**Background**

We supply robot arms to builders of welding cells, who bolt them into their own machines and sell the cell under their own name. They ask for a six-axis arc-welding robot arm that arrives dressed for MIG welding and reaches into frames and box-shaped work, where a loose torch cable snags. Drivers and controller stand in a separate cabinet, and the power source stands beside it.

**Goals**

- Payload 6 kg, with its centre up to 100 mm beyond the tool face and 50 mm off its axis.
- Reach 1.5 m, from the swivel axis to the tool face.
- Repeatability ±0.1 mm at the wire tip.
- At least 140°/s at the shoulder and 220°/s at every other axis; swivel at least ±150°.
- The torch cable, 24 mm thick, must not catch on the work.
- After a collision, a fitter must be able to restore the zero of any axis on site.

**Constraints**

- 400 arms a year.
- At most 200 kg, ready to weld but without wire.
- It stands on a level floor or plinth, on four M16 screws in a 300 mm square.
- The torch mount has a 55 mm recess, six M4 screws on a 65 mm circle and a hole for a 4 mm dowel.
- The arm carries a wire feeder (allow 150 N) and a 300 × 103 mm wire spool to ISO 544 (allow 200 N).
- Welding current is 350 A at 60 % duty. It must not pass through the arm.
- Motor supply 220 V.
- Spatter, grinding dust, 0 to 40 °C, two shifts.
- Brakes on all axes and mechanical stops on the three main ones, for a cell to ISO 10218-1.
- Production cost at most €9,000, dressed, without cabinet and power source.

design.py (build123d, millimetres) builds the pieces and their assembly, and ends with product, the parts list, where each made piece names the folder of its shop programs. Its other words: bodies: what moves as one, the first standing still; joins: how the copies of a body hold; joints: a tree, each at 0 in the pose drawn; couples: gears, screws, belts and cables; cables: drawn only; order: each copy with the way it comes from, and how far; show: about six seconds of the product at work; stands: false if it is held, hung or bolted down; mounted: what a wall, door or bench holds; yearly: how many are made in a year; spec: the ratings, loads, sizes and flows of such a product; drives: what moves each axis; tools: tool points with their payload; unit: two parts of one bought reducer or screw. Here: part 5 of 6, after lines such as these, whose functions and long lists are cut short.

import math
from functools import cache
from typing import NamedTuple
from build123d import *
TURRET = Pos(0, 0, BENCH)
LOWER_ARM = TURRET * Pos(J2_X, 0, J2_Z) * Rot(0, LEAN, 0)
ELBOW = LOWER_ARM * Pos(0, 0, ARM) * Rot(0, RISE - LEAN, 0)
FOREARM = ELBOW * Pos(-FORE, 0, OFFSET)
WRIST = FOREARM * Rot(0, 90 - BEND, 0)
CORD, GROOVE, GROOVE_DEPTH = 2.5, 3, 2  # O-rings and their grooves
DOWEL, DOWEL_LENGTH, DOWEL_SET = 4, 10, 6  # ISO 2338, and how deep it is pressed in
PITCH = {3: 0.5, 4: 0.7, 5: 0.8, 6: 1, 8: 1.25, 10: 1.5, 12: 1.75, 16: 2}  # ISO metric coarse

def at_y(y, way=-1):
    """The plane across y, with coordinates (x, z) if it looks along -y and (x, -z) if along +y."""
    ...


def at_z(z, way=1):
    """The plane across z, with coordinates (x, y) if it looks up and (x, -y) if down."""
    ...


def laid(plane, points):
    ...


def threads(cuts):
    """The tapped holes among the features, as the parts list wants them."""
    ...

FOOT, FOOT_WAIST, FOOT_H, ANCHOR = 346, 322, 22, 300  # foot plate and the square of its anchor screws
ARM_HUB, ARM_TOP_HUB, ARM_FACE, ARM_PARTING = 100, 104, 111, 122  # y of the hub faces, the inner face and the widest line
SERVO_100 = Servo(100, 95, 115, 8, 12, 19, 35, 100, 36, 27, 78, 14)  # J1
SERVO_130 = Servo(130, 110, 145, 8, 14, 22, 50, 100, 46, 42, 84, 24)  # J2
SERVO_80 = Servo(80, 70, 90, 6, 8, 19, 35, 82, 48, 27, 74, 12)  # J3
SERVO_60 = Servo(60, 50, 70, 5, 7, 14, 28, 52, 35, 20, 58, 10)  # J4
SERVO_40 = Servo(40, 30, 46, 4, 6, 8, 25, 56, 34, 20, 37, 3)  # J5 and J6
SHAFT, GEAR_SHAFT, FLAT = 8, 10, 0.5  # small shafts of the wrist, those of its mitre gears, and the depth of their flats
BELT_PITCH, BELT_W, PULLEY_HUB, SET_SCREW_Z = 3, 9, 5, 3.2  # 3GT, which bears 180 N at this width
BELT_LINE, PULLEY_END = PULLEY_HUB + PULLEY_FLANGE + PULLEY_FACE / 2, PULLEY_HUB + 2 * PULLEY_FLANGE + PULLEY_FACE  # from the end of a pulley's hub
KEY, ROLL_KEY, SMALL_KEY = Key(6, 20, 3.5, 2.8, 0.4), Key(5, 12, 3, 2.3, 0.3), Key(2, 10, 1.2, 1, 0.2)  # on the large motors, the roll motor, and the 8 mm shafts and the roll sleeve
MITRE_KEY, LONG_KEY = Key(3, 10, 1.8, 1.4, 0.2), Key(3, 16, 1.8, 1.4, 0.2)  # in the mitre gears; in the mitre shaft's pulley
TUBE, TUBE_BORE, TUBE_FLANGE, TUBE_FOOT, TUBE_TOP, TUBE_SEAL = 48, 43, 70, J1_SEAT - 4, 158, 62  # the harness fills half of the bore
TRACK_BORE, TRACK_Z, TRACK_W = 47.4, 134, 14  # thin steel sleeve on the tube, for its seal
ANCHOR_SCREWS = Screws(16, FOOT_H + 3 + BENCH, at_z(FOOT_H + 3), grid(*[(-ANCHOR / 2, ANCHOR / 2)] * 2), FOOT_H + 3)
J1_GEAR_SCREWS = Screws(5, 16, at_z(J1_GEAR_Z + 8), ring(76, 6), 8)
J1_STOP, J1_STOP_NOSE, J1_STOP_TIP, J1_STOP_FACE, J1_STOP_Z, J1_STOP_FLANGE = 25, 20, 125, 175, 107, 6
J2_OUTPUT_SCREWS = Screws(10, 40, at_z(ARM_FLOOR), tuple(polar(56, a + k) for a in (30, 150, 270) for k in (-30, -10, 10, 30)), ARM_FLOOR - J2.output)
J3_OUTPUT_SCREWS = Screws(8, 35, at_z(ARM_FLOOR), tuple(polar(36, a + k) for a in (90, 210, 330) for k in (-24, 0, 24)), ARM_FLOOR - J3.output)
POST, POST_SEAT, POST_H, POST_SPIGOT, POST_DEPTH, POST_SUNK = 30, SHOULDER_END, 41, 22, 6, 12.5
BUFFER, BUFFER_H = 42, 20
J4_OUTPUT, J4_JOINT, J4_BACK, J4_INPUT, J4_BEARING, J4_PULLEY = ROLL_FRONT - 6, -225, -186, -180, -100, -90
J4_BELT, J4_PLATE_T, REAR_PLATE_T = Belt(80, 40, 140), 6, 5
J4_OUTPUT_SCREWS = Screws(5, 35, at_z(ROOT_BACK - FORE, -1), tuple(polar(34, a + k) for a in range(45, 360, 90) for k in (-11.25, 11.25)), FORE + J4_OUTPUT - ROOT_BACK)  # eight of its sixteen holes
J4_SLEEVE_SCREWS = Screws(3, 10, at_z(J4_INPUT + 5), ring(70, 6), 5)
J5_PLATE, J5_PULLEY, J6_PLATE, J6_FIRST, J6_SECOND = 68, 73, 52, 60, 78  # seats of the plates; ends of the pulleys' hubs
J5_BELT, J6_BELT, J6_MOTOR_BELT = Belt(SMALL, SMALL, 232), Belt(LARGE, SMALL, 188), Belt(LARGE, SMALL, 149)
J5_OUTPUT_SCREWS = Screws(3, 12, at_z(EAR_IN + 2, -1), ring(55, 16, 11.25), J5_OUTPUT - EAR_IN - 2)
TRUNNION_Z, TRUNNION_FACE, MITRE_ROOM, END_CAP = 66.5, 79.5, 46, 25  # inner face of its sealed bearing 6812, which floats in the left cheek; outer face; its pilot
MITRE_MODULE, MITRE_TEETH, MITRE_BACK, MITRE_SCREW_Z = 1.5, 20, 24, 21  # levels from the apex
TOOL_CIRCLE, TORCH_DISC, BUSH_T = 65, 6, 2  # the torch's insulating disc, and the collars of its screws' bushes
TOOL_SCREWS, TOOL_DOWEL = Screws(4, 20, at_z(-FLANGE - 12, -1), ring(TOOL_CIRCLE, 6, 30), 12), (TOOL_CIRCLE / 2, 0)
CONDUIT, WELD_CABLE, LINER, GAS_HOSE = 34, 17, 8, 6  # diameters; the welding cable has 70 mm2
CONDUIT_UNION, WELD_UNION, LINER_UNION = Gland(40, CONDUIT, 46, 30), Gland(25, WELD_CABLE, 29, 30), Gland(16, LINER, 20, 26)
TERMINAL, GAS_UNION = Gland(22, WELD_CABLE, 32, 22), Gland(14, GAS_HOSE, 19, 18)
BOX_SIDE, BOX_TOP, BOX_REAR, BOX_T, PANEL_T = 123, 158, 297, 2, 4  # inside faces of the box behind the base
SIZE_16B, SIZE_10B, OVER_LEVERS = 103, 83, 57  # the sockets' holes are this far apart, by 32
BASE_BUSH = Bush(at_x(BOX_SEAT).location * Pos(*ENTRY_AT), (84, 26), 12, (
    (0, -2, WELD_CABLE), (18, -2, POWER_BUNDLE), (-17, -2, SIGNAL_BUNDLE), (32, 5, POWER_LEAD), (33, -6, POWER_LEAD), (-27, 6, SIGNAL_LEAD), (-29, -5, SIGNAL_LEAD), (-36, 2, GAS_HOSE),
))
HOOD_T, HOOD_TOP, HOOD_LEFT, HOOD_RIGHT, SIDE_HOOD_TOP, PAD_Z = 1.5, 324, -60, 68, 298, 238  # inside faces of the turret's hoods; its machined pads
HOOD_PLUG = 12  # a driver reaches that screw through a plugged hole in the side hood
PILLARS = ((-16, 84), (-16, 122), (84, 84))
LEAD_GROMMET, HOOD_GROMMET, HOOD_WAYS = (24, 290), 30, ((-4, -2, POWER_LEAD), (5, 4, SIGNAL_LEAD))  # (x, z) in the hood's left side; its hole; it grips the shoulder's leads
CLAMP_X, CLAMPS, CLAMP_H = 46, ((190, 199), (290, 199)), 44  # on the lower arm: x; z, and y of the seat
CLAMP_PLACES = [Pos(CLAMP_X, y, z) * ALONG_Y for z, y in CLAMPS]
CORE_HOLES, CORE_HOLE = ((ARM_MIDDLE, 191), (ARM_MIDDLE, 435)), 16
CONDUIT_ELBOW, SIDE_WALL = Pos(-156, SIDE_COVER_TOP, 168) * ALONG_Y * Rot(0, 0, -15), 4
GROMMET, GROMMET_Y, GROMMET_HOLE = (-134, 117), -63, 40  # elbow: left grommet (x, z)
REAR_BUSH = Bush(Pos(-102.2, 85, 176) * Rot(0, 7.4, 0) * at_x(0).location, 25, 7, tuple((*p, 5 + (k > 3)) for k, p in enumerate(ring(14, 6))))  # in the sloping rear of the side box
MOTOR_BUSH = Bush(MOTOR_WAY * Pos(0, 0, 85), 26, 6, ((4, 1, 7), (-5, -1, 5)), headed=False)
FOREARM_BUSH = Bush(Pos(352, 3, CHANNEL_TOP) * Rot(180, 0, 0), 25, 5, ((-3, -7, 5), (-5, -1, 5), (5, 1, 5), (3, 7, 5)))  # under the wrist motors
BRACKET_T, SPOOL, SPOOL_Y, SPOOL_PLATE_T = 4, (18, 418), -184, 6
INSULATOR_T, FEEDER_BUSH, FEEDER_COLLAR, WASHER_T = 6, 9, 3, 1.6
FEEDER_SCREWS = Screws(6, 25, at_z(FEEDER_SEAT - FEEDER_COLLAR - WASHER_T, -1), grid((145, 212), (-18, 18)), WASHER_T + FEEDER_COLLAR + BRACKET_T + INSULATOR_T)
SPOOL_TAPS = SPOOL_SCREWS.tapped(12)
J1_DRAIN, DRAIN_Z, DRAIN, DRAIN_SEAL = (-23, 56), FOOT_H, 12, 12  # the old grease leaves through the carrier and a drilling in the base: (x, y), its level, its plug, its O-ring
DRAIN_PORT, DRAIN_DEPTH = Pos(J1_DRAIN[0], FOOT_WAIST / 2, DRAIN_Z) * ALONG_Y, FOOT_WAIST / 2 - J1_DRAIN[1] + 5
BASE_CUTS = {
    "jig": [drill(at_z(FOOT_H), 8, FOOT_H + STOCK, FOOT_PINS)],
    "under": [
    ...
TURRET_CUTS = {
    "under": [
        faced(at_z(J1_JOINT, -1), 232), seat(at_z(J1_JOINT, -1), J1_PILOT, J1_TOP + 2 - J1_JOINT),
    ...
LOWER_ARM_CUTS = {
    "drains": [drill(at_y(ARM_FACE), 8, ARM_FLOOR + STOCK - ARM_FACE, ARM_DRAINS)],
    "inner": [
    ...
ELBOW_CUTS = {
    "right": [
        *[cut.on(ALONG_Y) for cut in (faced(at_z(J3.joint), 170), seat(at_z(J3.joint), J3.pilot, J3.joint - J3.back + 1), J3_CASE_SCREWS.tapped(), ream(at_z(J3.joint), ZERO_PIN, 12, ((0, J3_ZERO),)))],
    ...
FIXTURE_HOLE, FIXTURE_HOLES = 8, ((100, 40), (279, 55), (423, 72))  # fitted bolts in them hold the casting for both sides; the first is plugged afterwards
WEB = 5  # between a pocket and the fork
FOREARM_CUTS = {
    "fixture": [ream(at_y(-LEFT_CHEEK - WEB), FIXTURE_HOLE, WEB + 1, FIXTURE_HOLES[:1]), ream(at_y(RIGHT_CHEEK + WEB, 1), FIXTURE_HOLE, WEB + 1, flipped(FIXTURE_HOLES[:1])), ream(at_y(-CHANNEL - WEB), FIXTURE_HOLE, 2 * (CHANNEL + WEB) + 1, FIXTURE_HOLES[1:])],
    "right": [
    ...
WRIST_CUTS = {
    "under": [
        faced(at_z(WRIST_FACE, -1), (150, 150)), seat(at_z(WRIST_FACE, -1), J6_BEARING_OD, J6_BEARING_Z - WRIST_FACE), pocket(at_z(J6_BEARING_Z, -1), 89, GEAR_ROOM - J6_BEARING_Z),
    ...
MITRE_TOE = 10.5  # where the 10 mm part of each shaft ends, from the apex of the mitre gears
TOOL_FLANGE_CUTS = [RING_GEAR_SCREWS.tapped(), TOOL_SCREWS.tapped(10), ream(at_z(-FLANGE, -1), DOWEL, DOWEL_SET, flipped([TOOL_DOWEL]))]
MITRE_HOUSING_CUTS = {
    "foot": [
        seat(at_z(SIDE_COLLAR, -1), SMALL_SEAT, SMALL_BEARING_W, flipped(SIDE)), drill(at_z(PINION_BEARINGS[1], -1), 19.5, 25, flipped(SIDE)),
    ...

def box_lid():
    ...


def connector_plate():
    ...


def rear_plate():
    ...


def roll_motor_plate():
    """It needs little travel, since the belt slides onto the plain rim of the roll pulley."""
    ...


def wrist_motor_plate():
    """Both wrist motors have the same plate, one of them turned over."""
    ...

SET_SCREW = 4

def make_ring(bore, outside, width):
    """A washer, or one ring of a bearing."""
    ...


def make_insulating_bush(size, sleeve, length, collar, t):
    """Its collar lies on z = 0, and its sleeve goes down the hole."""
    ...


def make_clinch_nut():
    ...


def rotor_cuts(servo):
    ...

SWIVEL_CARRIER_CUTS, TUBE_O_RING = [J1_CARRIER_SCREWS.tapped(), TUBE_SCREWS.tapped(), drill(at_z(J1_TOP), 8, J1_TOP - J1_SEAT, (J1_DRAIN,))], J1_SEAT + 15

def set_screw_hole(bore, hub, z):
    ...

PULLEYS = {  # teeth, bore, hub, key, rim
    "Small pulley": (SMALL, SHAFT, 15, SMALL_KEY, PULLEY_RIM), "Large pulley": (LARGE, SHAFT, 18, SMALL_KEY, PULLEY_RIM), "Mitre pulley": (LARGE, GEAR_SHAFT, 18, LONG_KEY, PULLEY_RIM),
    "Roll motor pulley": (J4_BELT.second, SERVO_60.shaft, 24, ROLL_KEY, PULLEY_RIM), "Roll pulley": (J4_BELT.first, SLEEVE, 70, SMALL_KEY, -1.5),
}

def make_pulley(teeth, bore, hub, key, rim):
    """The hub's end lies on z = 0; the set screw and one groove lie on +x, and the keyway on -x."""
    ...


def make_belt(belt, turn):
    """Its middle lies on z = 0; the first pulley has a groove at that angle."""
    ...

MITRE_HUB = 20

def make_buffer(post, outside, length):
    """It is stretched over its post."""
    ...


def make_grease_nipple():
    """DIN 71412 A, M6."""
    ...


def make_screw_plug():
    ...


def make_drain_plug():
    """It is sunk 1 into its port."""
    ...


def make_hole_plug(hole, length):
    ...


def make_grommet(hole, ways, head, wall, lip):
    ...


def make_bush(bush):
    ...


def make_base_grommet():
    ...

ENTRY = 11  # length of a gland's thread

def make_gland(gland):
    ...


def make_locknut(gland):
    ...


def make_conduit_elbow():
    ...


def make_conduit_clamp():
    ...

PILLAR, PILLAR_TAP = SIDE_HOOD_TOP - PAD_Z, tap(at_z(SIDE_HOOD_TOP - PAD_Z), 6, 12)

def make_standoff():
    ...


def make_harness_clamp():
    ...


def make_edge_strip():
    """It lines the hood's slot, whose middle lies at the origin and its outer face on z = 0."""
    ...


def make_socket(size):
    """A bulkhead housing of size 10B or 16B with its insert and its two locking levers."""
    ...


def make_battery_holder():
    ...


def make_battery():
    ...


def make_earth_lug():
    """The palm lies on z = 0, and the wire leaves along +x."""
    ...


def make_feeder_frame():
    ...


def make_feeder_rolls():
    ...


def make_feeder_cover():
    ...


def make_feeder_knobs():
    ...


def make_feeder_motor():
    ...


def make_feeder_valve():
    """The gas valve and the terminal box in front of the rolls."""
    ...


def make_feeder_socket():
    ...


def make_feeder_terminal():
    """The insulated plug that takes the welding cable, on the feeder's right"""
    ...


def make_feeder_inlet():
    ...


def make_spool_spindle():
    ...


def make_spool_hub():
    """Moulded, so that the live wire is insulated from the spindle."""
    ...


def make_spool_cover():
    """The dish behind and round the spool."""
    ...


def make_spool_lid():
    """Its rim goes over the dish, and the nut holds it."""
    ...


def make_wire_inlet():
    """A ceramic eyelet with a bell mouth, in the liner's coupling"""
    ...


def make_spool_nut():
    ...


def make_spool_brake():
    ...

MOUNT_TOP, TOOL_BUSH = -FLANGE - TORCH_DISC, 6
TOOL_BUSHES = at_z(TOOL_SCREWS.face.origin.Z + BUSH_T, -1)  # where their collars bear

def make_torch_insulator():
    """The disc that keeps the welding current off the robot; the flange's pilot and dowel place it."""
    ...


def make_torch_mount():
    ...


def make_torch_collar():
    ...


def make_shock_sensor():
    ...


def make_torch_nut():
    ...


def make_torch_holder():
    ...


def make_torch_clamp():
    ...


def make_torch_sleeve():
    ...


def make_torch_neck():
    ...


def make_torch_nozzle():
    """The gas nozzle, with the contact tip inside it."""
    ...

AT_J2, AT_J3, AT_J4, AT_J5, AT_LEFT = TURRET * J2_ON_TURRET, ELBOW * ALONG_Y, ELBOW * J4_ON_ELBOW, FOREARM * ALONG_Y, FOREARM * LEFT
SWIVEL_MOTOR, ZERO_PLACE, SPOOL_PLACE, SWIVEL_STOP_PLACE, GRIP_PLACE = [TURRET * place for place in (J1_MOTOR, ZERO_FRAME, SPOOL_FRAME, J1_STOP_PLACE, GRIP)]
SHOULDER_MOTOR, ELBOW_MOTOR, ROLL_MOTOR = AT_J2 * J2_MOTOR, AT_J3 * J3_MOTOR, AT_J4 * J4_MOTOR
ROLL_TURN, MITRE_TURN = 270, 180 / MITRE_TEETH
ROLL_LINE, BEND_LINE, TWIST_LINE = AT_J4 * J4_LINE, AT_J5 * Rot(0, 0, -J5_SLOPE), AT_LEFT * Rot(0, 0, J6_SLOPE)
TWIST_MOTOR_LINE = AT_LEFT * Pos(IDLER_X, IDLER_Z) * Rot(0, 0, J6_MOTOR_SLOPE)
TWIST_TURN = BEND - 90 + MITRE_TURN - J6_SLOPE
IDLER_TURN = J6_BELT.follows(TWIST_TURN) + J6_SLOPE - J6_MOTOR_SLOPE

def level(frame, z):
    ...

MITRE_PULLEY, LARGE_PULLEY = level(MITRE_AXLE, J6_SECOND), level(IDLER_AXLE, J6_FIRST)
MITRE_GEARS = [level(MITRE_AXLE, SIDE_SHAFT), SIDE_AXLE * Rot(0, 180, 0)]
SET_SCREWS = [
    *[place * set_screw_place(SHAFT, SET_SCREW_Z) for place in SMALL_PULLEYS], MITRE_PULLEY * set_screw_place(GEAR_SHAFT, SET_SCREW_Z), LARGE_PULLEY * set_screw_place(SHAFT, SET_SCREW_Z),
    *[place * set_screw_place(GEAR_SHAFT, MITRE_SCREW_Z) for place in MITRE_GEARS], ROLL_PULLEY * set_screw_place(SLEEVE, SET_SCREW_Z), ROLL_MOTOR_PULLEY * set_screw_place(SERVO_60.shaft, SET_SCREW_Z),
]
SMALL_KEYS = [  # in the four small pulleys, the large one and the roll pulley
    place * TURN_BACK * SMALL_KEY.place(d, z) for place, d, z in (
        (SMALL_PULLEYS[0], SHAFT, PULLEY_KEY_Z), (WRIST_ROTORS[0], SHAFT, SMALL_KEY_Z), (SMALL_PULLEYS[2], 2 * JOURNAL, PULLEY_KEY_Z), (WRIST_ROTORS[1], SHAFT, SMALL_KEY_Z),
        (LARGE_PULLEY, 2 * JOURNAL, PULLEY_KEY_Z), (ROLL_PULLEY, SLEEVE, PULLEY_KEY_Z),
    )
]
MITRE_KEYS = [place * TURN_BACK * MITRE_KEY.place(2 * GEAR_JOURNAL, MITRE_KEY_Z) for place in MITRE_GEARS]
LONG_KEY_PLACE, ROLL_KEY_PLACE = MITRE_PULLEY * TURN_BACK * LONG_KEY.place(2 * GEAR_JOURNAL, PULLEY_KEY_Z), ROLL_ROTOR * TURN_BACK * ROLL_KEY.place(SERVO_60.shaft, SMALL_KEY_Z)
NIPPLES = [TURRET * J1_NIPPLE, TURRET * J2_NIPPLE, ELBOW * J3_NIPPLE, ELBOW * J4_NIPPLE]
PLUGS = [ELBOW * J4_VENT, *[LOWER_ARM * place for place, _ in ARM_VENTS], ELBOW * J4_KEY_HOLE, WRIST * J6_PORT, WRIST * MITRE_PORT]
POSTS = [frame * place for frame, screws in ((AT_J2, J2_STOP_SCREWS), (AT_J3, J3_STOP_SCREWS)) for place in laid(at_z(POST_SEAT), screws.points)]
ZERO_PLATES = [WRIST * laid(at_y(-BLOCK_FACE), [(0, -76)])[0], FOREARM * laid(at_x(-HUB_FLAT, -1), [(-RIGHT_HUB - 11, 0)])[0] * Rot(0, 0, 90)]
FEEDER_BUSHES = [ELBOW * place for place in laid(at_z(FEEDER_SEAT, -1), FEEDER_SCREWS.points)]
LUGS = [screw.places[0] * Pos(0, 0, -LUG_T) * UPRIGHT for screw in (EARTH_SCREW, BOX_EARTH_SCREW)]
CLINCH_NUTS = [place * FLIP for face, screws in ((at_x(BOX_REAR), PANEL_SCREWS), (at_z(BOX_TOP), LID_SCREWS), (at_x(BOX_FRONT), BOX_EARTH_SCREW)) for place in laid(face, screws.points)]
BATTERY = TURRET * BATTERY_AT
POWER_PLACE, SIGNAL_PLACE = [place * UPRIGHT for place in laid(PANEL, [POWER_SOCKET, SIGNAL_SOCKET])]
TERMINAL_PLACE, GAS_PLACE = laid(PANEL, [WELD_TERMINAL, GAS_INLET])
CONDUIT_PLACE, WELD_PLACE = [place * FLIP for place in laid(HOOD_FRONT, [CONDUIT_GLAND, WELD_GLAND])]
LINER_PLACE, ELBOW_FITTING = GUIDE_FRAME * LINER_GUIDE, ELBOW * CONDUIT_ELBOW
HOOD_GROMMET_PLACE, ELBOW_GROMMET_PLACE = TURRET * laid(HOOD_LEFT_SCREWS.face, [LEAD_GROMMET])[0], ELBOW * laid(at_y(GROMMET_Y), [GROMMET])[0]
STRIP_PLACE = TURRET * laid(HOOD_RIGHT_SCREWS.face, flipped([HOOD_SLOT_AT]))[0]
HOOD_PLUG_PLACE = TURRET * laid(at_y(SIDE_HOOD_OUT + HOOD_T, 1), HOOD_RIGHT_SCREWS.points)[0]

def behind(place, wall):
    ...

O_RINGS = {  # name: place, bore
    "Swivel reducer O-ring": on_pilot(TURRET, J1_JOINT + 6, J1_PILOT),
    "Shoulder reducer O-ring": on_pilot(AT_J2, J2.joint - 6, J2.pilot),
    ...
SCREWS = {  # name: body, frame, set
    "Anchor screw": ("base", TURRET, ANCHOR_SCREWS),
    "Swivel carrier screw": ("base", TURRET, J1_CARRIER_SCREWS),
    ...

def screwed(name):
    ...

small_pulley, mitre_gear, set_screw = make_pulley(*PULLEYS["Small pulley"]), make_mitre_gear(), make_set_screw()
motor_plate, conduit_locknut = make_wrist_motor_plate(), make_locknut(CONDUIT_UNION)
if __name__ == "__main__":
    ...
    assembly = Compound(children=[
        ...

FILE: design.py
        MITRE_PULLEY * make_pulley(*PULLEYS["Mitre pulley"]),  # Mitre pulley-1
        *[place * mitre_gear for place in MITRE_GEARS],  # Mitre gear
        *[place * set_screw for place in SET_SCREWS],  # Set screw
        level(ROLL_LINE, J4_PULLEY + BELT_LINE) * make_belt(J4_BELT, ROLL_TURN),  # Roll belt-1
        level(BEND_LINE, J5_PULLEY + BELT_LINE) * make_belt(J5_BELT, 0),  # Bend belt-1
        level(TWIST_LINE, J6_SECOND + BELT_LINE) * make_belt(J6_BELT, TWIST_TURN),  # Twist belt-1
        level(TWIST_MOTOR_LINE, J6_FIRST + BELT_LINE) * make_belt(J6_MOTOR_BELT, IDLER_TURN),  # Twist motor belt-1
        *[level(place, POST_H - BUFFER_H) * make_buffer(POST, BUFFER, BUFFER_H) for place in POSTS],  # Stop buffer
        level(SWIVEL_STOP_PLACE, J1_STOP_TIP + 1) * make_buffer(J1_STOP_NOSE, J1_STOP - 0.2, 18),  # Swivel buffer-1
        *[place * make_grease_nipple() for place in NIPPLES],  # Grease nipple
        *[place * make_screw_plug() for place in PLUGS],  # Screw plug
        TURRET * DRAIN_PORT * make_drain_plug(),  # Drain plug-1
        HOOD_PLUG_PLACE * make_hole_plug(HOOD_PLUG, 4),  # Hood plug-1
        *[LOWER_ARM * place * make_hole_plug(CORE_HOLE, 6) for place in laid(at_y(ARM_FACE), CORE_HOLES)],  # Hole plug
        *[FOREARM * laid(cut.face, cut.points)[0] * make_hole_plug(FIXTURE_HOLE, WEB) for cut in FOREARM_CUTS["fixture"][:2]],  # Web plug
        *[TURRET * place * make_ring(17, 30, 3) for place in laid(at_z(FOOT_H), ANCHOR_SCREWS.points)],  # Anchor washer
        *[TURRET * place * make_clinch_nut() for place in CLINCH_NUTS],  # Clinch nut
        POWER_PLACE * make_socket(SIZE_16B),  # Power socket-1
        SIGNAL_PLACE * make_socket(SIZE_10B),  # Harness socket-1
        BATTERY * make_battery_holder(),  # Battery holder-1
        BATTERY * make_battery(),  # Encoder battery-1
        *[TURRET * place * make_earth_lug() for place in LUGS],  # Earth lug
        TERMINAL_PLACE * make_gland(TERMINAL),  # Welding terminal-1
        behind(TERMINAL_PLACE, PANEL_T) * make_locknut(TERMINAL),  # Terminal locknut-1
        GAS_PLACE * make_gland(GAS_UNION),  # Gas inlet-1
        behind(GAS_PLACE, PANEL_T) * make_locknut(GAS_UNION),  # Gas inlet locknut-1
        GRIP_PLACE * make_harness_clamp(),  # Harness clamp-1
        STRIP_PLACE * make_edge_strip(),  # Edge strip-1

        *[TURRET * place * make_standoff() for place in laid(at_z(PAD_Z), PILLARS)],  # Standoff
        CONDUIT_PLACE * make_gland(CONDUIT_UNION),  # Conduit gland-1
        ELBOW_FITTING * make_conduit_elbow(),  # Conduit elbow-1
        *[place * conduit_locknut for place in (behind(CONDUIT_PLACE, HOOD_T), behind(ELBOW_FITTING, SIDE_WALL))],  # Conduit locknut
        WELD_PLACE * make_gland(WELD_UNION),  # Welding cable gland-1
        behind(WELD_PLACE, HOOD_T) * make_locknut(WELD_UNION),  # Welding cable locknut-1
        LINER_PLACE * make_gland(LINER_UNION),  # Liner gland-1
        behind(LINER_PLACE, BRACKET_T) * make_locknut(LINER_UNION),  # Liner locknut-1
        level(LINER_PLACE, -ENTRY) * make_wire_inlet(),  # Wire inlet-1
        HOOD_GROMMET_PLACE * make_grommet(HOOD_GROMMET, HOOD_WAYS, 38, HOOD_T, 1.2),  # Hood grommet-1
        ELBOW_GROMMET_PLACE * make_grommet(GROMMET_HOLE, ((0, 0, 20),), 52, 8, 0),  # Elbow grommet-1
        TURRET * BASE_BUSH.place * make_base_grommet(),  # Base grommet-1
        ELBOW * REAR_BUSH.place * make_bush(REAR_BUSH),  # Rear grommet-1
        ELBOW * MOTOR_BUSH.place * make_bush(MOTOR_BUSH),  # Motor lead grommet-1
        FOREARM * FOREARM_BUSH.place * make_bush(FOREARM_BUSH),  # Forearm grommet-1
        *[LOWER_ARM * place * make_conduit_clamp() for place in CLAMP_PLACES],  # Conduit clamp
        ELBOW * make_feeder_frame(),  # Feeder frame-1
        ELBOW * make_feeder_rolls(),  # Feeder rolls-1
        ELBOW * make_feeder_cover(),  # Feeder cover-1
        ELBOW * make_feeder_knobs(),  # Feeder knobs-1
        ELBOW * make_feeder_motor(),  # Feeder motor-1
        ELBOW * make_feeder_valve(),  # Feeder valve-1
        ELBOW * make_feeder_socket(),  # Feeder socket-1
        ELBOW * make_feeder_inlet(),  # Feeder inlet-1
        ELBOW * make_feeder_terminal(),  # Feeder terminal-1
        *[place * make_insulating_bush(6, FEEDER_BUSH, BRACKET_T + INSULATOR_T - 1, 18, FEEDER_COLLAR) for place in FEEDER_BUSHES],  # Feeder bush
        *[level(place, FEEDER_COLLAR) * make_ring(6.4, 12, WASHER_T) for place in FEEDER_BUSHES],  # Feeder washer
        SPOOL_PLACE * make_spool_spindle(),  # Spool spindle-1
        SPOOL_PLACE * make_spool_hub(),  # Spool hub-1
        SPOOL_PLACE * make_spool_cover(),  # Spool cover-1
        SPOOL_PLACE * make_spool_lid(),  # Spool lid-1
        SPOOL_PLACE * make_spool_nut(),  # Spool nut-1
        SPOOL_PLACE * make_spool_brake(),  # Spool brake-1
        WRIST * make_torch_insulator(),  # Torch insulator-1
        *[WRIST * place * make_insulating_bush(4, TOOL_BUSH, 9, 9, BUSH_T) for place in laid(TOOL_BUSHES, TOOL_SCREWS.points)],  # Tool bush
        WRIST * make_torch_mount(),  # Torch mount-1
        WRIST * make_torch_collar(),  # Torch collar-1
        WRIST * make_shock_sensor(),  # Shock sensor-1
        WRIST * make_torch_nut(),  # Torch nut-1
        WRIST * make_torch_holder(),  # Torch holder-1
        WRIST * make_torch_clamp(),  # Torch clamp-1
        WRIST * make_torch_sleeve(),  # Torch sleeve-1
        WRIST * make_torch_neck(),  # Torch neck-1
        WRIST * make_torch_nozzle(),  # Torch nozzle-1
        *screwed("Anchor screw"),  # Anchor screw
        *screwed("Swivel carrier screw"),  # Swivel carrier screw
        *screwed("Cable tube screw"),  # Cable tube screw
        *screwed("Box left screw"),  # Box left screw
        *screwed("Box right screw"),  # Box right screw
        *screwed("Box front screw"),  # Box front screw
        *screwed("Lid screw"),  # Lid screw
        *screwed("Guard screw"),  # Guard screw
        *screwed("Connector plate screw"),  # Connector plate screw
        *screwed("Socket screw"),  # Socket screw
        *screwed("Battery screw"),  # Battery screw
        *screwed("Earth screw"),  # Earth screw
        *screwed("Box earth screw"),  # Box earth screw
        *screwed("Swivel stop screw"),  # Swivel stop screw
        *screwed("Swivel case screw"),  # Swivel case screw
        *screwed("Centre gear screw"),  # Centre gear screw
        *screwed("Swivel motor screw"),  # Swivel motor screw
        *screwed("Swivel pinion screw"),  # Swivel pinion screw
        *screwed("Shoulder case screw"),  # Shoulder case screw
        *screwed("Shoulder motor screw"),  # Shoulder motor screw
        *screwed("Shoulder input screw"),  # Shoulder input screw
        *screwed("Shoulder stop screw"),  # Shoulder stop screw
        *screwed("Zero block screw"),  # Zero block screw
        *screwed("Hood left screw"),  # Hood left screw
        *screwed("Hood right screw"),  # Hood right screw
        *screwed("Side hood screw"),  # Side hood screw
        *screwed("Harness clamp screw"),  # Harness clamp screw
        *screwed("Spool bracket screw"),  # Spool bracket screw
        *screwed("Spool hub screw"),  # Spool hub screw
        *screwed("Shoulder output screw"),  # Shoulder output screw
        *screwed("Elbow output screw"),  # Elbow output screw
        *screwed("Lower clamp screw"),  # Lower clamp screw
        *screwed("Upper clamp screw"),  # Upper clamp screw
        *screwed("Elbow case screw"),  # Elbow case screw
        *screwed("Elbow motor screw"),  # Elbow motor screw
        *screwed("Elbow input screw"),  # Elbow input screw
        *screwed("Roll case screw"),  # Roll case screw
        *screwed("Roll sleeve screw"),  # Roll sleeve screw
        *screwed("Roll motor screw"),  # Roll motor screw
        *screwed("Roll plate screw"),  # Roll plate screw
        *screwed("Rear plate screw"),  # Rear plate screw
        *screwed("Guide tube screw"),  # Guide tube screw
        *screwed("Elbow cover screw"),  # Elbow cover screw
        *screwed("Elbow stop screw"),  # Elbow stop screw
        *screwed("Feeder bracket screw"),  # Feeder bracket screw
        *screwed("Feeder screw"),  # Feeder screw
        *screwed("Roll output screw"),  # Roll output screw
        *screwed("Bend case screw"),  # Bend case screw
        *screwed("Bend motor screw"),  # Bend motor screw
        *screwed("Bend plate screw"),  # Bend plate screw
        *screwed("Twist motor screw"),  # Twist motor screw
        *screwed("Twist plate screw"),  # Twist plate screw
        *screwed("Idler seat screw"),  # Idler seat screw
        *screwed("Left cover screw"),  # Left cover screw
        *screwed("Right cover screw"),  # Right cover screw
        *screwed("Bend output screw"),  # Bend output screw
        *screwed("Mitre housing screw"),  # Mitre housing screw
        *screwed("Trunnion screw"),  # Trunnion screw
        *screwed("Wrist cap screw"),  # Wrist cap screw
        *screwed("Ring gear screw"),  # Ring gear screw
        *screwed("Tool screw"),  # Tool screw
    ])


# ---------------------------------------------------------------- parts list
def point(frame, *p):
    return [round(v, 4) for v in (frame * Pos(*p)).position] if p else [round(v, 4) for v in frame.position]


def heading(frame, way=(0, 0, 1)):
    return [round(v, 6) for v in ((frame * Pos(*way)).position - frame.position).normalized()]


def made(name, material, finish, cuts=()):
    cuts = sum(cuts.values(), []) if isinstance(cuts, dict) else cuts
    return {name: {"folder": name.lower().replace(" ", "_"), "material": material, "finish": finish, "threads": threads(cuts)}}


def bought(name, sold_as, material, finish, grams, threaded=()):
    return {name: {"bought": sold_as, "material": material, "finish": finish, "grams": grams, "threads": list(threaded)}}


def thread(male, d, pitch, z0, z1):
    return [{"male": male, "d": d, "pitch": pitch, "from": [0, 0, z0], "to": [0, 0, z1]}]


def servo_parts(name, servo, rating, finish, grams):
    sealed = "shaft oil seal, " if servo in (SERVO_100, SERVO_130, SERVO_80) else ""  # their shafts stand in grease
    sold_as = f"AC servo motor {rating}, {servo.frame} frame, 220 V, with {sealed}24 V brake and 23-bit absolute encoder"
    parts = (("stator", "aluminium", finish, 0.55, ()), ("rotor", "steel", "ground steel", 0.22, threads(rotor_cuts(servo))), ("brake", "steel", BLACK, 0.17, ()), ("encoder", "aluminium", BLACK, 0.06, ()))
    return {key: entry for part, material, look, share, holes in parts for key, entry in bought(f"{name} {part}", sold_as, material, look, round(grams * share), holes).items()}


def unit_parts(name, sold_as, *parts):
    return {key: entry for part, material, finish, grams, cuts in parts for key, entry in bought(f"{name} {part}", sold_as, material, finish, grams, threads(cuts)).items()}


def bearing_parts(name, sold_as, inner, outer):
    return unit_parts(name, sold_as, ("inner ring", "bearing steel", "ground steel", inner, ()), ("outer ring", "bearing steel", "ground steel", outer, ()))


def gland_parts(name, nut, sold_as, gland, material, finish, grams):
    return bought(name, sold_as, material, finish, grams, thread(True, gland.thread, 1.5, 0, -ENTRY)) | bought(nut, f"locknut M{gland.thread} x 1.5", material, finish, round(grams / 5), thread(False, gland.thread, 1.5, 0, 5))


def pulley_part(name, grams):
    teeth, bore, hub, _, rim = PULLEYS[name]
    return bought(name, f"timing pulley 3GT, {teeth} teeth, {BELT_W} mm belt, {'flanged' if rim > 0 else 'without flanges'}, bore {bore} with keyway", "aluminium 6061", "aluminium", grams, threads([set_screw_hole(bore, hub, SET_SCREW_Z)]))


def key_part(name, key, grams):
    return bought(name, f"parallel key DIN6885 A {key.width} x {key.width} x {key.length}, steel C45", "steel C45", STEEL, grams)


def bush_part(name, bush, grams):
    return bought(name, f"split rubber grommet for a {bush.hole} mm hole, with {len(bush.ways)} cable holes", "rubber", "black rubber", grams)


def belt_part(name, belt):
    sold_as = f"timing belt 3GT, round-tooth {BELT_PITCH} mm, {BELT_W} wide, endless, {belt.teeth * BELT_PITCH} long, {belt.teeth} teeth"
    return {name: {"bought": sold_as, "material": "rubber", "finish": "black rubber", "grams": round(belt.teeth * 0.06), "flexible": True}}


WHITE, BLACK, STEEL, DARK, LAMINATE = "#e6ebf2 paint", "black paint", "ground steel", "blackened steel", "#2b2420 plastic"
IRON, CAST_ALUMINIUM, GEAR_STEEL, SHEET_STEEL, PLATE_STEEL = "ductile iron", "aluminium A356", "alloy steel 42CrMo4", "mild steel S235", "structural steel S355"
FEEDER_UNIT, SPOOL_UNIT, TORCH_UNIT = "four-roll MIG feeder unit for robots, 24 V 80 W, with gas valve", "spool holder for 300 x 103 mm spools, with insulating hub, brake and clear cover", "through-arm MIG torch 350 A with shock sensor and insulated mount"
PIECES = (
    made("Base", IRON, BLACK, BASE_CUTS) | made("Base box", SHEET_STEEL, BLACK) | made("Connector plate", SHEET_STEEL, BLACK, connector_plate().cuts) | made("Cable tube", "steel C45", DARK)
    | made("Box floor", SHEET_STEEL, BLACK) | made("Box front", SHEET_STEEL, BLACK) | made("Box lid", SHEET_STEEL, BLACK, box_lid().cuts) | made("Harness guard", SHEET_STEEL, "zinc steel")
    | made("Box gasket", "rubber NBR", "black rubber") | made("Plate gasket", "rubber NBR", "black rubber") | made("Lid gasket", "rubber NBR", "black rubber")
    | made("Turret", IRON, WHITE, TURRET_CUTS) | made("Centre gear", GEAR_STEEL, STEEL) | made("Swivel pinion", GEAR_STEEL, STEEL) | made("Motor hood", SHEET_STEEL, WHITE) | made("Side hood", SHEET_STEEL, WHITE)
    | made("Zero block", "steel C45", DARK) | made("Stop post", "steel C45", DARK) | made("Spool bracket", PLATE_STEEL, BLACK) | made("Guide arm", PLATE_STEEL, BLACK) | made("Lower arm", IRON, WHITE, LOWER_ARM_CUTS)
    | made("Elbow housing", CAST_ALUMINIUM, WHITE, ELBOW_CUTS) | made("Elbow cover", CAST_ALUMINIUM, WHITE) | made("Rear plate", "aluminium 5052-H32", WHITE, rear_plate().cuts)
    | made("Roll sleeve", "steel C45", STEEL) | made("Guide tube", "acetal (POM)", "black plastic") | made("Roll motor plate", SHEET_STEEL, "zinc steel", roll_motor_plate().cuts) | made("Feeder bracket", SHEET_STEEL, BLACK)
    | made("Forearm", CAST_ALUMINIUM, WHITE, FOREARM_CUTS) | made("Left cover", CAST_ALUMINIUM, WHITE) | made("Right cover", CAST_ALUMINIUM, WHITE) | made("Wrist motor plate", SHEET_STEEL, "zinc steel", wrist_motor_plate().cuts)
    | made("Idler seat", "aluminium 6061-T6", "aluminium") | made("Idler shaft", "steel C45", STEEL) | made("Wrist housing", CAST_ALUMINIUM, WHITE, WRIST_CUTS) | made("Wrist cap", "aluminium 6061-T6", WHITE)
    | made("Trunnion", "steel C45", STEEL) | made("Mitre shaft", "steel C45", STEEL) | made("Pinion shaft", GEAR_STEEL, STEEL) | made("Ring gear", GEAR_STEEL, STEEL) | made("Tool flange", "alloy steel 42CrMo4", STEEL, TOOL_FLANGE_CUTS)
    | made("Wrist cable bush", "acetal (POM)", "black plastic") | made("Forearm gasket", "rubber NBR", "black rubber") | made("Rear gasket", "rubber NBR", "black rubber") | made("Elbow gasket", "rubber NBR", "black rubber")
    | made("Swivel stop", "alloy steel 42CrMo4", DARK) | made("Mitre housing", "aluminium 6061-T6", WHITE, MITRE_HOUSING_CUTS) | made("Torch cable tube", "acetal (POM)", "black plastic")
    | made("Feeder insulator", "phenolic laminate", LAMINATE) | made("Zero plate", SHEET_STEEL, DARK)
    | servo_parts("Swivel", SERVO_100, "1.5 kW 4.8 N m", BLACK, 5600) | servo_parts("Shoulder", SERVO_130, "2 kW 6.4 N m", BLACK, 8400) | servo_parts("Elbow", SERVO_80, "1 kW 3.2 N m", "aluminium", 3600)
    | servo_parts("Roll", SERVO_60, "200 W 0.64 N m", "aluminium", 1400) | servo_parts("Wrist", SERVO_40, "100 W 0.32 N m", "aluminium", 700)
    | unit_parts("Swivel reducer", "hollow cycloidal reducer 50C, 32.54:1, 490 N m, with main bearings, 11.8 kN", ("case", "steel", DARK, 6200, ()), ("carrier", "steel", STEEL, 7400, SWIVEL_CARRIER_CUTS), ("input", "steel", STEEL, 1000, [J1_GEAR_SCREWS.tapped()]))
    | unit_parts("Shoulder reducer", "cycloidal reducer 80N, 129:1, 784 N m, with main bearings", ("case", "steel", WHITE, 3500, ()), ("output", "steel", STEEL, 5800, [J2_OUTPUT_SCREWS.tapped()]), ("input", "steel", STEEL, 350, ()))
    | unit_parts("Elbow reducer", "cycloidal reducer 25N, 81:1, 245 N m, with main bearings", ("case", "steel", WHITE, 1500, ()), ("output", "steel", STEEL, 2300, [J3_OUTPUT_SCREWS.tapped()]), ("input", "steel", STEEL, 240, ()))
    | unit_parts("Roll reducer", "large-bore strain wave reducer 32, 50:1, with crossed roller bearing and inner lip seal", ("case", "steel", STEEL, 1500, ()), ("output", "steel", STEEL, 1200, [J4_OUTPUT_SCREWS.tapped()]),
                 ("input", "steel", STEEL, 700, [J4_SLEEVE_SCREWS.tapped()]), ("seal", "rubber", "black rubber", 10, ()))
    | unit_parts("Bend reducer", "strain wave reducer 17, 100:1, with input shaft and crossed roller bearing", ("case", "steel", STEEL, 380, ()), ("output", "steel", STEEL, 340, [J5_OUTPUT_SCREWS.tapped()]), ("input", "steel", STEEL, 110, ()))
    | bearing_parts("Sleeve bearing", "thin section bearing 60 x 78 x 10, radial, greased, with two non-contact rubber seals, 11.4 kN", 42, 62) | bearing_parts("Trunnion bearing", "thin section bearing 60 x 78 x 10, radial, clearance C3, with two rubber seals, 11.4 kN", 42, 62)
    | bearing_parts("Twist bearing", "crossed roller bearing 70 x 100 x 13, both rings in one piece, preloaded, 17.3 kN", 150, 200) | bearing_parts("Small bearing", "ball bearing 10 x 22 x 6, radial, clearance C3, with two rubber seals, 2.7 kN", 4, 6)
    | {f"{name} bearing {ring} ring": {"bought": f"BEARING {size}"} for name, size in (("Idler", 608), ("Pilot", 686)) for ring in ("inner", "outer")}
    | bought("Tube seal", "rotary shaft seal 48 x 62 x 8, type A, nbr", "rubber", "black rubber", 19) | bought("Ring gear seal", "rotary shaft seal 52 x 62 x 7, type A, nbr", "rubber", "black rubber", 12)
    | bought("Flange seal", "rotary shaft seal 75 x 90 x 8, type A, nbr", "rubber", "black rubber", 30) | bought("End cap", f"sealing end cap {END_CAP} x 7, nbr", "rubber", "black rubber", 5)
    | bought("Sleeve seal", "rotary shaft seal 63 x 85 x 10, type A, fkm", "rubber", "black rubber", 52) | bought("Seal track", f"thin-wall shaft sleeve {TRACK_BORE} x {TUBE} x {TRACK_W}, hardened and ground", "stainless steel", STEEL, 5)
    | bought("Bearing snap ring", "snap ring SB 78 for a bore, 2 thick", "spring steel", DARK, 10) | bought("Pulley snap ring", "snap ring SW 60 for a shaft, 1.5 thick", "spring steel", DARK, 5)
    | {name: {"bought": f"ORING {bore}x{CORD}"} for name, (_, bore) in O_RINGS.items()}
    | key_part("Key", KEY, 6) | key_part("Small key", SMALL_KEY, 0.3) | key_part("Mitre key", MITRE_KEY, 0.7) | key_part("Long key", LONG_KEY, 1.1) | key_part("Roll key", ROLL_KEY, 2.2)
    | bought("Pinion washer", "large washer 6.4 x 24 x 2", "steel", "zinc steel", 7) | bought("Shim", f"shim {GEAR_SHAFT} x 13, from a set 0.3 to 0.7 thick", "steel", STEEL, 0.2) | {"Dowel": {"bought": f"ISO2338 {DOWEL}x{DOWEL_LENGTH}"}}
    | pulley_part("Roll pulley", 68) | pulley_part("Roll motor pulley", 42) | pulley_part("Small pulley", 7) | pulley_part("Large pulley", 70) | pulley_part("Mitre pulley", 68)
    | belt_part("Roll belt", J4_BELT) | belt_part("Bend belt", J5_BELT) | belt_part("Twist belt", J6_BELT) | belt_part("Twist motor belt", J6_MOTOR_BELT)
    | bought("Mitre gear", "mitre gear module 1.5, 20 teeth, bore 10 with keyway, carburised and lapped, 7 N m", "hardened steel", DARK, 38, threads([set_screw_hole(GEAR_SHAFT, MITRE_HUB, MITRE_SCREW_Z)])) | {"Set screw": {"bought": f"ISO4026 M3x{SET_SCREW}"}}
    | bought("Stop buffer", f"polyurethane sleeve {POST} x {BUFFER} x {BUFFER_H}, 90 Shore A", "rubber", "black rubber", 16) | bought("Swivel buffer", f"polyurethane sleeve {J1_STOP_NOSE} x {J1_STOP} x 18, 90 Shore A", "rubber", "black rubber", 4)
    | bought("Earth lug", "bare ring terminal 2.5 mm2, M4", "copper, tinned", "tin", 1.2)
    | bought("Grease nipple", "grease nipple M6, DIN 71412 A, straight", "zinc steel", "zinc steel", 3, thread(True, 6, 1, 0, -5.5)) | bought("Screw plug", "screw plug M6 with hexagon socket", "zinc steel", "zinc steel", 2, thread(True, 6, 1, 0, -5))
    | bought("Drain plug", f"headless screw plug M{DRAIN} with hexagon socket and sealing coat", "zinc steel", "zinc steel", 7, thread(True, DRAIN, PITCH[DRAIN], -1, -11))
    | bought("Hood plug", f"ribbed plug for a {HOOD_PLUG} mm hole", "LDPE", "white plastic", 0.5) | bought("Wire inlet", "flanged ceramic wire guide eyelet, shank 8, bore 2.4", "alumina", "white plastic", 3)
    | bought("Hole plug", "ribbed plug for a 16 mm hole", "LDPE", "black plastic", 1) | bought("Web plug", "ribbed plug for an 8 mm hole", "LDPE", "white plastic", 0.3)
    | {"Anchor washer": {"bought": "ISO7089 M16", "finish": DARK}, "Clinch nut": {"bought": "CLINCH M4"}}
    | bought("Power socket", "heavy-duty modular bulkhead connector 16B with two levers, 9 poles of 40 A, 29 of 10 A and earth", "aluminium", "grey paint", 290)
    | bought("Harness socket", "heavy-duty bulkhead connector 10B with two levers, 42 poles and earth, 10 A", "aluminium", "grey paint", 190) | bought("Battery holder", "clip holder for a pack of two AA", "ABS", "black plastic", 12)
    | bought("Encoder battery", "encoder battery pack 3.6 V, two primary lithium cells with blocking diodes, fuse and plug", "PVC", "blue plastic", 38)
    | gland_parts("Welding terminal", "Terminal locknut", "welding panel socket 50-70, 400 A, insulated", TERMINAL, "PA6", "black plastic", 80)
    | gland_parts("Gas inlet", "Gas inlet locknut", "bulkhead push-in fitting M14, 6 mm tube", GAS_UNION, "brass", "nickel", 25)
    | gland_parts("Conduit gland", "Conduit locknut", "conduit fitting M40 x 1.5, straight, for 34 mm conduit", CONDUIT_UNION, "PA6", "black plastic", 45)
    | gland_parts("Welding cable gland", "Welding cable locknut", f"cable gland M25 x 1.5 for a {WELD_CABLE} mm cable", WELD_UNION, "PA6", "black plastic", 20)
    | gland_parts("Liner gland", "Liner locknut", "liner coupling M16 x 1.5 for an 8 mm wire liner", LINER_UNION, "PA6", "black plastic", 10)
    | bought("Conduit elbow", "conduit fitting M40 x 1.5, 90 degrees, for 34 mm conduit", "PA6", "black plastic", 66, thread(True, CONDUIT_UNION.thread, 1.5, 0, -ENTRY))
    | bought("Harness clamp", "stacking cable clamp block for six cables of 6 to 17 mm", "PP", "black plastic", 70) | bought("Edge strip", "edge protection strip for 1.5 mm sheet, 300 long", "rubber", "black rubber", 8)
    | bought("Standoff", f"male-female hexagon standoff M6 x {PILLAR} + 10, 10 across flats, steel", "steel", "zinc steel", 40, thread(True, 6, 1, 0, -10) + threads([PILLAR_TAP]))
    | bought("Hood grommet", "split rubber grommet for a 30 mm hole, 1.5 mm panel, with 2 cable holes", "rubber", "black rubber", 6) | bought("Elbow grommet", "rubber cable bush for a 40 mm hole", "rubber", "black rubber", 22)
    | bought("Base grommet", "split rubber cable entry for an 84 x 26 slot, with 8 cable holes", "rubber", "black rubber", 30) | bush_part("Rear grommet", REAR_BUSH, 6) | bush_part("Motor lead grommet", MOTOR_BUSH, 6) | bush_part("Forearm grommet", FOREARM_BUSH, 6)
    | bought("Conduit clamp", f"twin conduit clamp {CONDUIT} and {WELD_CABLE}", "PP", "black plastic", 44)
    | bought("Feeder bush", "insulating shoulder bush for M6", "phenolic laminate", LAMINATE, 2) | bought("Tool bush", "insulating shoulder bush for M4", "phenolic laminate", LAMINATE, 0.5) | {"Feeder washer": {"bought": "ISO7089 M6"}}
    | unit_parts("Feeder", FEEDER_UNIT, ("frame", "aluminium", "light grey paint", 1700, [FEEDER_SCREWS.tapped()]), ("rolls", "steel", "#b0323a paint", 180, ()), ("cover", "PC", "clear", 65, ()), ("knobs", "PA6", "black plastic", 50, ()),
                 ("motor", "steel", BLACK, 1900, ()), ("valve", "PA6", "black plastic", 600, ()), ("socket", "brass", "brass", 420, ()), ("inlet", "PA6", "black plastic", 40, ()), ("terminal", "brass", "black rubber", 110, ()))
    | unit_parts("Spool", SPOOL_UNIT, ("spindle", "steel", BLACK, 780, [SPOOL_TAPS]), ("hub", "PA6", "black plastic", 230, ()), ("cover", "PC", "clear", 400, ()), ("lid", "PC", "clear", 260, ()),
                 ("nut", "PA6", "black plastic", 55, ()), ("brake", "steel", "zinc steel", 90, ()))
    | unit_parts("Torch", TORCH_UNIT, ("insulator", "phenolic laminate", LAMINATE, 28, ()), ("mount", "aluminium", "aluminium", 280, ()), ("collar", "brass", "brass", 210, ()), ("nut", "brass", "brass", 110, ()), ("holder", "PA6", "dark grey plastic", 380, ()),
                 ("clamp", "aluminium", "aluminium", 35, ()), ("sleeve", "brass", "brass", 80, ()), ("neck", "copper", "black rubber", 220, ()), ("nozzle", "copper", "nickel", 130, ()))
    | bought("Shock sensor", TORCH_UNIT, "aluminium", "aluminium", 420)
    | {name: {"bought": f"ISO4762 M{screws.size}x{screws.length}", "finish": WHITE if name in ("Shoulder case screw", "Elbow case screw", "Bend output screw") else DARK} for name, (_, _, screws) in SCREWS.items()}
)
COUNTS = {name: len(screws.points) for name, (_, _, screws) in SCREWS.items()} | {
    "Hole plug": len(CORE_HOLES), "Anchor washer": len(ANCHOR_SCREWS.points), "Clinch nut": len(CLINCH_NUTS), "Standoff": len(PILLARS), "Conduit clamp": len(CLAMPS),
    "Feeder bush": len(FEEDER_BUSHES), "Feeder washer": len(FEEDER_BUSHES), "Tool bush": len(TOOL_SCREWS.points),
}


def copies(*names):
    """The copies of these pieces; a name that ends in a number is one copy."""
    return [copy for name in names for copy in ([name] if name[-1].isdigit() else [f"{name}-{k + 1}" for k in range(COUNTS.get(name, 1))])]


def numbered(name, *numbers):
    return [f"{name}-{k}" for k in numbers]


def motor(name, k=1, parts=("stator", "brake", "encoder")):
    return [f"{name} {part}-{k}" for part in parts]


PANEL_NUTS, LID_NUTS, EARTH_NUT = numbered("Clinch nut", *range(1, 7)), numbered("Clinch nut", *range(7, 13)), "Clinch nut-13"
FEEDER_PARTS, SPOOL_PARTS, TORCH_PARTS = [copies(*[name for name, entry in PIECES.items() if entry.get("bought") == unit]) for unit in (FEEDER_UNIT, SPOOL_UNIT, TORCH_UNIT)]
BODIES = {
    "base": ["Base"],
    "turret": [
        "Turret", "Swivel reducer case", "Swivel reducer O-ring", "Tube seal", "Sleeve bearing outer ring-1", *motor("Swivel"), "Swivel motor O-ring", "Shoulder reducer case", "Shoulder reducer O-ring", *motor("Shoulder"),
        "Shoulder motor O-ring", *numbered("Stop post", 1, 2), *numbered("Stop buffer", 1, 2), "Zero block", "Grease nipple-1", "Grease nipple-2", "Motor hood", "Hood grommet", "Edge strip", "Harness clamp",
        "Side hood", "Hood plug", "Standoff", "Conduit gland", "Conduit locknut-1", "Welding cable gland", "Welding cable locknut", "Spool bracket", "Guide arm", "Liner gland", "Liner locknut", "Wire inlet", *SPOOL_PARTS,
    ],
    "lower arm": ["Lower arm", "Shoulder reducer output", "Elbow reducer output", "Shoulder output O-ring", "Elbow output O-ring", "Screw plug-2", "Screw plug-3", "Hole plug", "Conduit clamp"],
    "elbow": [
        "Elbow housing", "Elbow reducer case", "Elbow reducer O-ring", *motor("Elbow"), "Elbow motor O-ring", "Roll reducer case", "Roll reducer O-ring", "Sleeve bearing outer ring-2", *motor("Roll"), "Roll motor plate", "Roll belt",
        "Rear plate", "Rear gasket", "Rear grommet", "Motor lead grommet", "Guide tube", "Torch cable tube", "Elbow cover", "Elbow gasket", "Conduit elbow", "Conduit locknut-2", "Elbow grommet", *numbered("Grease nipple", 3, 4), *numbered("Screw plug", 1, 4),
        "Sleeve seal", "Bearing snap ring", *numbered("Stop post", 3, 4), *numbered("Stop buffer", 3, 4), "Feeder bracket", "Feeder insulator", "Feeder bush", "Feeder washer", *FEEDER_PARTS,
    ],
    "forearm": [
        "Forearm", "Roll reducer output", "Roll reducer seal", "Bend reducer case", "Trunnion bearing outer ring", *motor("Wrist", 1), *motor("Wrist", 2), *numbered("Wrist motor plate", 1, 2), "Idler seat", *numbered("Idler bearing outer ring", 1, 2),
        "Bend belt", "Twist belt", "Twist motor belt", "Left cover", "Right cover", *numbered("Forearm gasket", 1, 2), "Forearm grommet", *numbered("Web plug", 1, 2), "Zero plate-2",
    ],
    "wrist": [
        "Wrist housing", "Mitre housing", "Dowel-1", "Bend reducer output", "Trunnion", "Trunnion bearing inner ring", *numbered("Small bearing outer ring", 1, 2, 3), "Pilot bearing outer ring", "Twist bearing outer ring",
        "Wrist cap", "Wrist cap O-ring", "Ring gear seal", "Flange seal", "End cap", *numbered("Screw plug", 5, 6), "Zero plate-1",
    ],
    "flange": ["Tool flange", "Dowel-2", "Ring gear", "Wrist cable bush", "Twist bearing inner ring", "Tool bush", *TORCH_PARTS],
    "swivel input": ["Swivel reducer input", "Centre gear", "Sleeve bearing inner ring-1"],
    "swivel rotor": ["Swivel rotor", "Swivel pinion", "Key-1", "Pinion washer"],
    "shoulder rotor": ["Shoulder rotor", "Shoulder reducer input", "Key-2"],
    "elbow rotor": ["Elbow rotor", "Elbow reducer input", "Key-3"],
    "roll input": ["Roll reducer input", "Roll sleeve", "Sleeve bearing inner ring-2", "Roll pulley", "Small key-6", "Set screw-9", "Pulley snap ring"],
    "roll rotor": ["Roll rotor", "Roll motor pulley", "Roll key", "Set screw-10"],
    "bend input": ["Bend reducer input", "Small pulley-1", "Small key-1", "Set screw-1"],
    "bend rotor": ["Wrist rotor-1", "Small pulley-2", "Small key-2", "Set screw-2"],
    "twist pinion": ["Pinion shaft", "Mitre gear-2", "Mitre key-2", "Shim-2", "Set screw-8", *numbered("Small bearing inner ring", 1, 2)],
    "twist mitre": ["Mitre shaft", "Mitre gear-1", "Mitre key-1", "Shim-1", "Mitre pulley", "Long key", *numbered("Set screw", 5, 7), "Small bearing inner ring-3", "Pilot bearing inner ring"],
    "twist idler": ["Idler shaft", "Large pulley", "Small pulley-3", *numbered("Small key", 3, 5), *numbered("Set screw", 3, 6), *numbered("Idler bearing inner ring", 1, 2)],
    "twist rotor": ["Wrist rotor-2", "Small pulley-4", "Small key-4", "Set screw-4"],
}
PRESSED = [  # of the thin section bearings only the inner rings
    ("Sleeve bearing inner ring-1", "Swivel reducer input-1"), ("Sleeve bearing inner ring-2", "Roll sleeve-1"), ("Trunnion bearing inner ring-1", "Trunnion-1"), ("Pilot bearing inner ring-1", "Mitre shaft-1"),
    *zip(numbered("Small bearing outer ring", 1, 2, 3), ("Mitre housing-1", "Mitre housing-1", "Trunnion-1")), *[(ring, "Idler seat-1") for ring in numbered("Idler bearing outer ring", 1, 2)],
    *zip(numbered("Small bearing inner ring", 1, 2, 3), ("Pinion shaft-1", "Pinion shaft-1", "Mitre shaft-1")), *[(ring, "Idler shaft-1") for ring in numbered("Idler bearing inner ring", 1, 2)],
    ("Tube seal-1", "Turret-1"), ("Ring gear seal-1", "Wrist housing-1"), ("Flange seal-1", "Wrist cap-1"), ("End cap-1", "Mitre housing-1"), ("Dowel-1", "Wrist housing-1"), ("Dowel-2", "Tool flange-1"),
    ("Elbow grommet-1", "Elbow housing-1"), *[(plug, "Lower arm-1") for plug in copies("Hole plug")], *[(nut, "Box floor-1") for nut in PANEL_NUTS], *[(nut, "Base box-1") for nut in LID_NUTS], (EARTH_NUT, "Box front-1"),
    ("Sleeve seal-1", "Elbow housing-1"), ("Seal track-1", "Cable tube-1"), ("Hood plug-1", "Side hood-1"), ("Wire inlet-1", "Liner gland-1"),
    ("Base grommet-1", "Base-1"), ("Rear grommet-1", "Elbow housing-1"), ("Motor lead grommet-1", "Elbow housing-1"), *[(plug, "Forearm-1") for plug in ("Forearm grommet-1", *numbered("Web plug", 1, 2))],
    *zip(numbered("Stop buffer", 1, 2, 3, 4), numbered("Stop post", 1, 2, 3, 4)), ("Swivel buffer-1", "Swivel stop-1"),
]
JOINS = [
    *[[*pair, "press"] for pair in PRESSED], ["Hood grommet-1", "Motor hood-1", "snap"], ["Edge strip-1", "Motor hood-1", "snap"], ["Encoder battery-1", "Battery holder-1", "clamp"],
    ["Zero plate-1", "Wrist housing-1", "glue"], ["Zero plate-2", "Forearm-1", "glue"], ["Bearing snap ring-1", "Elbow housing-1", "snap"], ["Pulley snap ring-1", "Roll sleeve-1", "snap"],
    ["Box floor-1", "Base box-1", "weld"], ["Box front-1", "Base box-1", "weld"], ["Box front-1", "Box floor-1", "weld"],  # TIG, from outside, each seam from end to end
]

def joint(name, on, moves, frame, limits=None):
    return {"name": name, "type": "hinge", "on": on, "moves": moves, "at": point(frame), "axis": heading(frame)} | ({"range": limits} if limits else {})


def spins(name, on, frame):
    return joint(name, on, name, frame)


def drive(name, servo, k, rated, peak, speed):
    return {"joint": name, "by": motor(servo, k, ("stator", "rotor")), "rated": rated, "peak": peak, "speed": speed, "brake": True}


# ---------------------------------------------------------------- order of assembly
def put(names, frame=None, travel=0, way=(0, 0, 1)):
    """One step: the copies come from along that way of the frame."""
    names = [names] if isinstance(names, str) else names
    step = {"put": names if names[0][0] == "@" else copies(*names)}
    return step | {"from": heading(frame, way), "travel": travel} if frame else step


def fit(*names):
    """One step for each set of screws."""
    return [put(name, SCREWS[name][1] * SCREWS[name][2].face.location, SCREWS[name][2].length + 8) for name in names]


def group(name, frame, travel, way, *steps):
    """What is built aside, and the step that brings it."""
    return [{"group": name, "steps": list(steps)}, put(f"@{name}", frame, travel, way)]


def looped(name):
    return {"put": copies(name), "in_place": "opened"}


def bearing(name, k=1):
    return [f"{name} inner ring-{k}", f"{name} outer ring-{k}"]


def reducer(name, *parts):
    return put([f"{name} reducer {part}" for part in ("case", *parts)])


def whole_motor(name, k=1):
    return put(motor(name, k, ("stator", "rotor", "brake", "encoder")))


def keyed(name, place, k, key, seat, travel=24):
    """A key, the pulley that goes over it, and its set screw."""
    return [put(key, seat, 5), put(name, place, travel), put(f"Set screw-{k}", SET_SCREWS[k - 1], 6)]


def small_pulley_on(k, place):
    return keyed(f"Small pulley-{k}", place, k, f"Small key-{k}", SMALL_KEYS[k - 1])


def stops(frame, screws, *numbers):
    return [put(numbered("Stop post", *numbers), frame, 12), put(numbered("Stop buffer", *numbers), frame, BUFFER_H + 2), *fit(screws)]


def led(names, frame, *legs):
    """One step along several straight moves, from its place outward."""
    return {"put": names, "path": [[round(Vector(leg).length * v, 3) for v in heading(frame, leg)] for leg in legs]}


def through_wall(name, nut, place):
    return [put(name, place, ENTRY + 2), put(nut, place, ENTRY + 2, DOWN)]


UP, DOWN, OUT, BACK = (0, 0, 1), (0, 0, -1), (1, 0, 0), (-1, 0, 0)
ORDER = [
    put("Base"), put("Base grommet", BASE_BUSH.place, 12), put("Earth lug-1", LUGS[0], 6), *fit("Earth screw"),
    put("Harness guard", TURRET, 130), *fit("Guard screw"), put("Drain O-ring", TURRET, 10), put("Drain plug", DRAIN_PORT, 14),
    *group(
        "turret", TURRET, 170, UP, put("Turret"), put("Tube seal", TURRET, 70, DOWN),
        *group(
            "swivel reducer", TURRET, 80, DOWN, reducer("Swivel", "carrier"), looped("Swivel reducer O-ring"), looped("Cable tube O-ring"),
            *group("cable tube", TURRET, 125, DOWN, put("Cable tube"), put("Seal track", TURRET, 28)), *fit("Cable tube screw"),
            # the reducer's input sleeve comes loose: it stands on the anvil while its bearing is pressed on, and is then lowered over the tube and turned into mesh
            *group("input sleeve", TURRET, 105, UP, put("Swivel reducer input"), put("Centre gear", TURRET, 30), *fit("Centre gear screw"), put(bearing("Sleeve bearing"), TURRET, 14)),
        ),
        *fit("Swivel case screw"),
    ),
    *fit("Swivel carrier screw"), put("Anchor washer", TURRET, 10), *fit("Anchor screw"), put("Grease nipple-1", NIPPLES[0], 10),
    *group("swivel stop", SWIVEL_STOP_PLACE, 55, UP, put("Swivel stop"), put("Swivel buffer", SWIVEL_STOP_PLACE, 22, DOWN)), *fit("Swivel stop screw"),
    *group("swivel motor", TURRET, 160, UP, whole_motor("Swivel"), looped("Swivel motor O-ring"), put("Key-1", SWIVEL_MOTOR, 6, OUT), put("Swivel pinion", SWIVEL_MOTOR, 32), put("Pinion washer", SWIVEL_MOTOR, 12), *fit("Swivel pinion screw")),
    *fit("Swivel motor screw"),
    *group("shoulder reducer", AT_J2, 65, UP, reducer("Shoulder", "output"), looped("Shoulder reducer O-ring")), *fit("Shoulder case screw"),
    *group("shoulder motor", AT_J2, 155, DOWN, whole_motor("Shoulder"), looped("Shoulder motor O-ring"), put("Key-2", SHOULDER_MOTOR, 6, OUT), put("Shoulder reducer input", SHOULDER_MOTOR, 48), *fit("Shoulder input screw")),
    *fit("Shoulder motor screw"),
    *stops(AT_J2, "Shoulder stop screw", 1, 2), put("Grease nipple-2", NIPPLES[1], 10), put("Zero block", ZERO_PLACE, 10), *fit("Zero block screw"),
    *group("lower arm", AT_J2, 30, UP, put("Lower arm"), put(["Shoulder output O-ring", "Elbow output O-ring"], AT_J2, 12, DOWN)),
    *fit("Shoulder output screw"), put(["Screw plug-2", "Screw plug-3"], AT_J2, 45), put("Hole plug", AT_J2, 10, DOWN),
    *group(
        "elbow", AT_J3, 30, DOWN, put("Elbow housing"), put("Motor lead grommet", ELBOW * MOTOR_BUSH.place, 28, DOWN),
        *group("elbow reducer", AT_J3, 60, UP, reducer("Elbow", "output"), looped("Elbow reducer O-ring")), *fit("Elbow case screw"),
        *group("elbow motor", AT_J3, 150, DOWN, whole_motor("Elbow"), looped("Elbow motor O-ring"), put("Key-3", ELBOW_MOTOR, 6, OUT), put("Elbow reducer input", ELBOW_MOTOR, 34), *fit("Elbow input screw")),
        *fit("Elbow motor screw"), put("Grease nipple-3", NIPPLES[2], 10), *stops(AT_J3, "Elbow stop screw", 3, 4),
        put(bearing("Sleeve bearing", 2), AT_J4, 160, DOWN), put("Bearing snap ring", AT_J4, 150, DOWN), put("Sleeve seal", AT_J4, 145, DOWN),
        # a tube backs the bearing's inner ring from the belt case while the sleeve is pressed through it
        *group("roll reducer", AT_J4, 180, DOWN, reducer("Roll", "output", "input", "seal"), looped("Roll reducer O-ring"), put("Roll sleeve", AT_J4, 10), *fit("Roll sleeve screw")), *fit("Roll case screw"),
        led(["Small key-6"], SMALL_KEYS[5], (0, 0, 3), (-30, 0, 0)), put("Roll pulley", AT_J4, 36), put("Set screw-9", SET_SCREWS[8], 6), put("Pulley snap ring", AT_J4, 12),
        put("Screw plug-4", PLUGS[3], 10), put("Grease nipple-4", NIPPLES[3], 10), put("Screw plug-1", PLUGS[0], 10),
        *group("roll motor", AT_J4, 26, DOWN, whole_motor("Roll"), put("Roll motor plate", ROLL_MOTOR, 30), *fit("Roll motor screw"), *keyed("Roll motor pulley", ROLL_MOTOR, 10, "Roll key", ROLL_KEY_PLACE)),
        looped("Roll belt"), *fit("Roll plate screw"), put("Rear gasket", AT_J4, 10), put("Rear plate", AT_J4, 10), *fit("Rear plate screw"),
        put("Guide tube", AT_J4, 205), put("Torch cable tube", AT_J4, 270), *fit("Guide tube screw"), put("Elbow grommet", ELBOW_GROMMET_PLACE, 14), put("Rear grommet", ELBOW * REAR_BUSH.place, 12),
    ),
    *fit("Elbow output screw"), put("Forearm", AT_J4, 75, DOWN), *fit("Roll output screw"), put("Forearm grommet", FOREARM, 12, DOWN), put("Web plug-1", AT_LEFT, 20), put("Web plug-2", AT_J5, 20),
    *group("wrist", FOREARM, 140, BACK, put("Wrist housing"), put("Dowel-1", WRIST, 10), put("Screw plug-5", PLUGS[4], 10), put("Zero plate-1", ZERO_PLATES[0], 5)), put("Zero plate-2", ZERO_PLATES[1], 5),
    # the driver reaches the bend reducer's output screws through the trunnion bearing's bore
    *group("bend reducer", AT_J5, 50, UP, reducer("Bend", "output", "input"), *small_pulley_on(1, AT_J5)), *fit("Bend case screw", "Bend output screw"),
    *group(
        "mitre housing", WRIST, 140, UP, put("Mitre housing"), put(bearing("Small bearing", 1), WRIST, 62),
        # a tube over the pinion presses on the lower bearing's outer ring, and another backs the upper bearing's inner ring through the end cap's bore
        *group("pinion shaft", WRIST, 55, DOWN, put("Pinion shaft"), put(bearing("Small bearing", 2), WRIST, 55)), put("Shim-2", WRIST, 56),
        led(["Mitre key-2"], WRIST, (0, 2.5, 0), (0, 0, 60)), led(["Mitre gear-2"], WRIST, (0, 0, MITRE_BACK - MITRE_TOE + 1), (0, -40, 0)), put("Set screw-8", SET_SCREWS[7], 6), put("End cap", WRIST, 10), put("Screw plug-6", PLUGS[5], 10),
    ),
    put("Mitre housing screw", WRIST, 70, DOWN), put("Ring gear seal", WRIST, 60, DOWN),
    *group("flange", WRIST, 60, DOWN, put("Tool flange"), put("Dowel-2", WRIST, 10, DOWN), put(bearing("Twist bearing"), WRIST, 15), put("Wrist cable bush", WRIST, 10), put("Ring gear", WRIST, 40), *fit("Ring gear screw")),
    *group("wrist cap", WRIST, 30, DOWN, put("Wrist cap"), put("Flange seal", WRIST, 10, DOWN), looped("Wrist cap O-ring")), *fit("Wrist cap screw"),
    *group(
        "trunnion", AT_LEFT, 60, UP, put("Trunnion"), put(bearing("Trunnion bearing"), AT_LEFT, 18, DOWN), put(bearing("Small bearing", 3), AT_LEFT, 18, DOWN),
        *group(
            "mitre shaft", AT_LEFT, 40, DOWN, put("Mitre shaft"), put("Mitre key-1", MITRE_KEYS[0], 3), put("Mitre gear-1", AT_LEFT, 50, DOWN), put("Set screw-7", SET_SCREWS[6], 6), put("Shim-1", AT_LEFT, 26),
            put(bearing("Pilot bearing"), AT_LEFT, 8, DOWN),
        ),
    ),
    *fit("Trunnion screw"), led(["Long key-1"], MITRE_PULLEY, (-2.5, 0, 0), (0, 0, 20)), put("Mitre pulley", AT_LEFT, 24), put("Set screw-5", SET_SCREWS[4], 6),
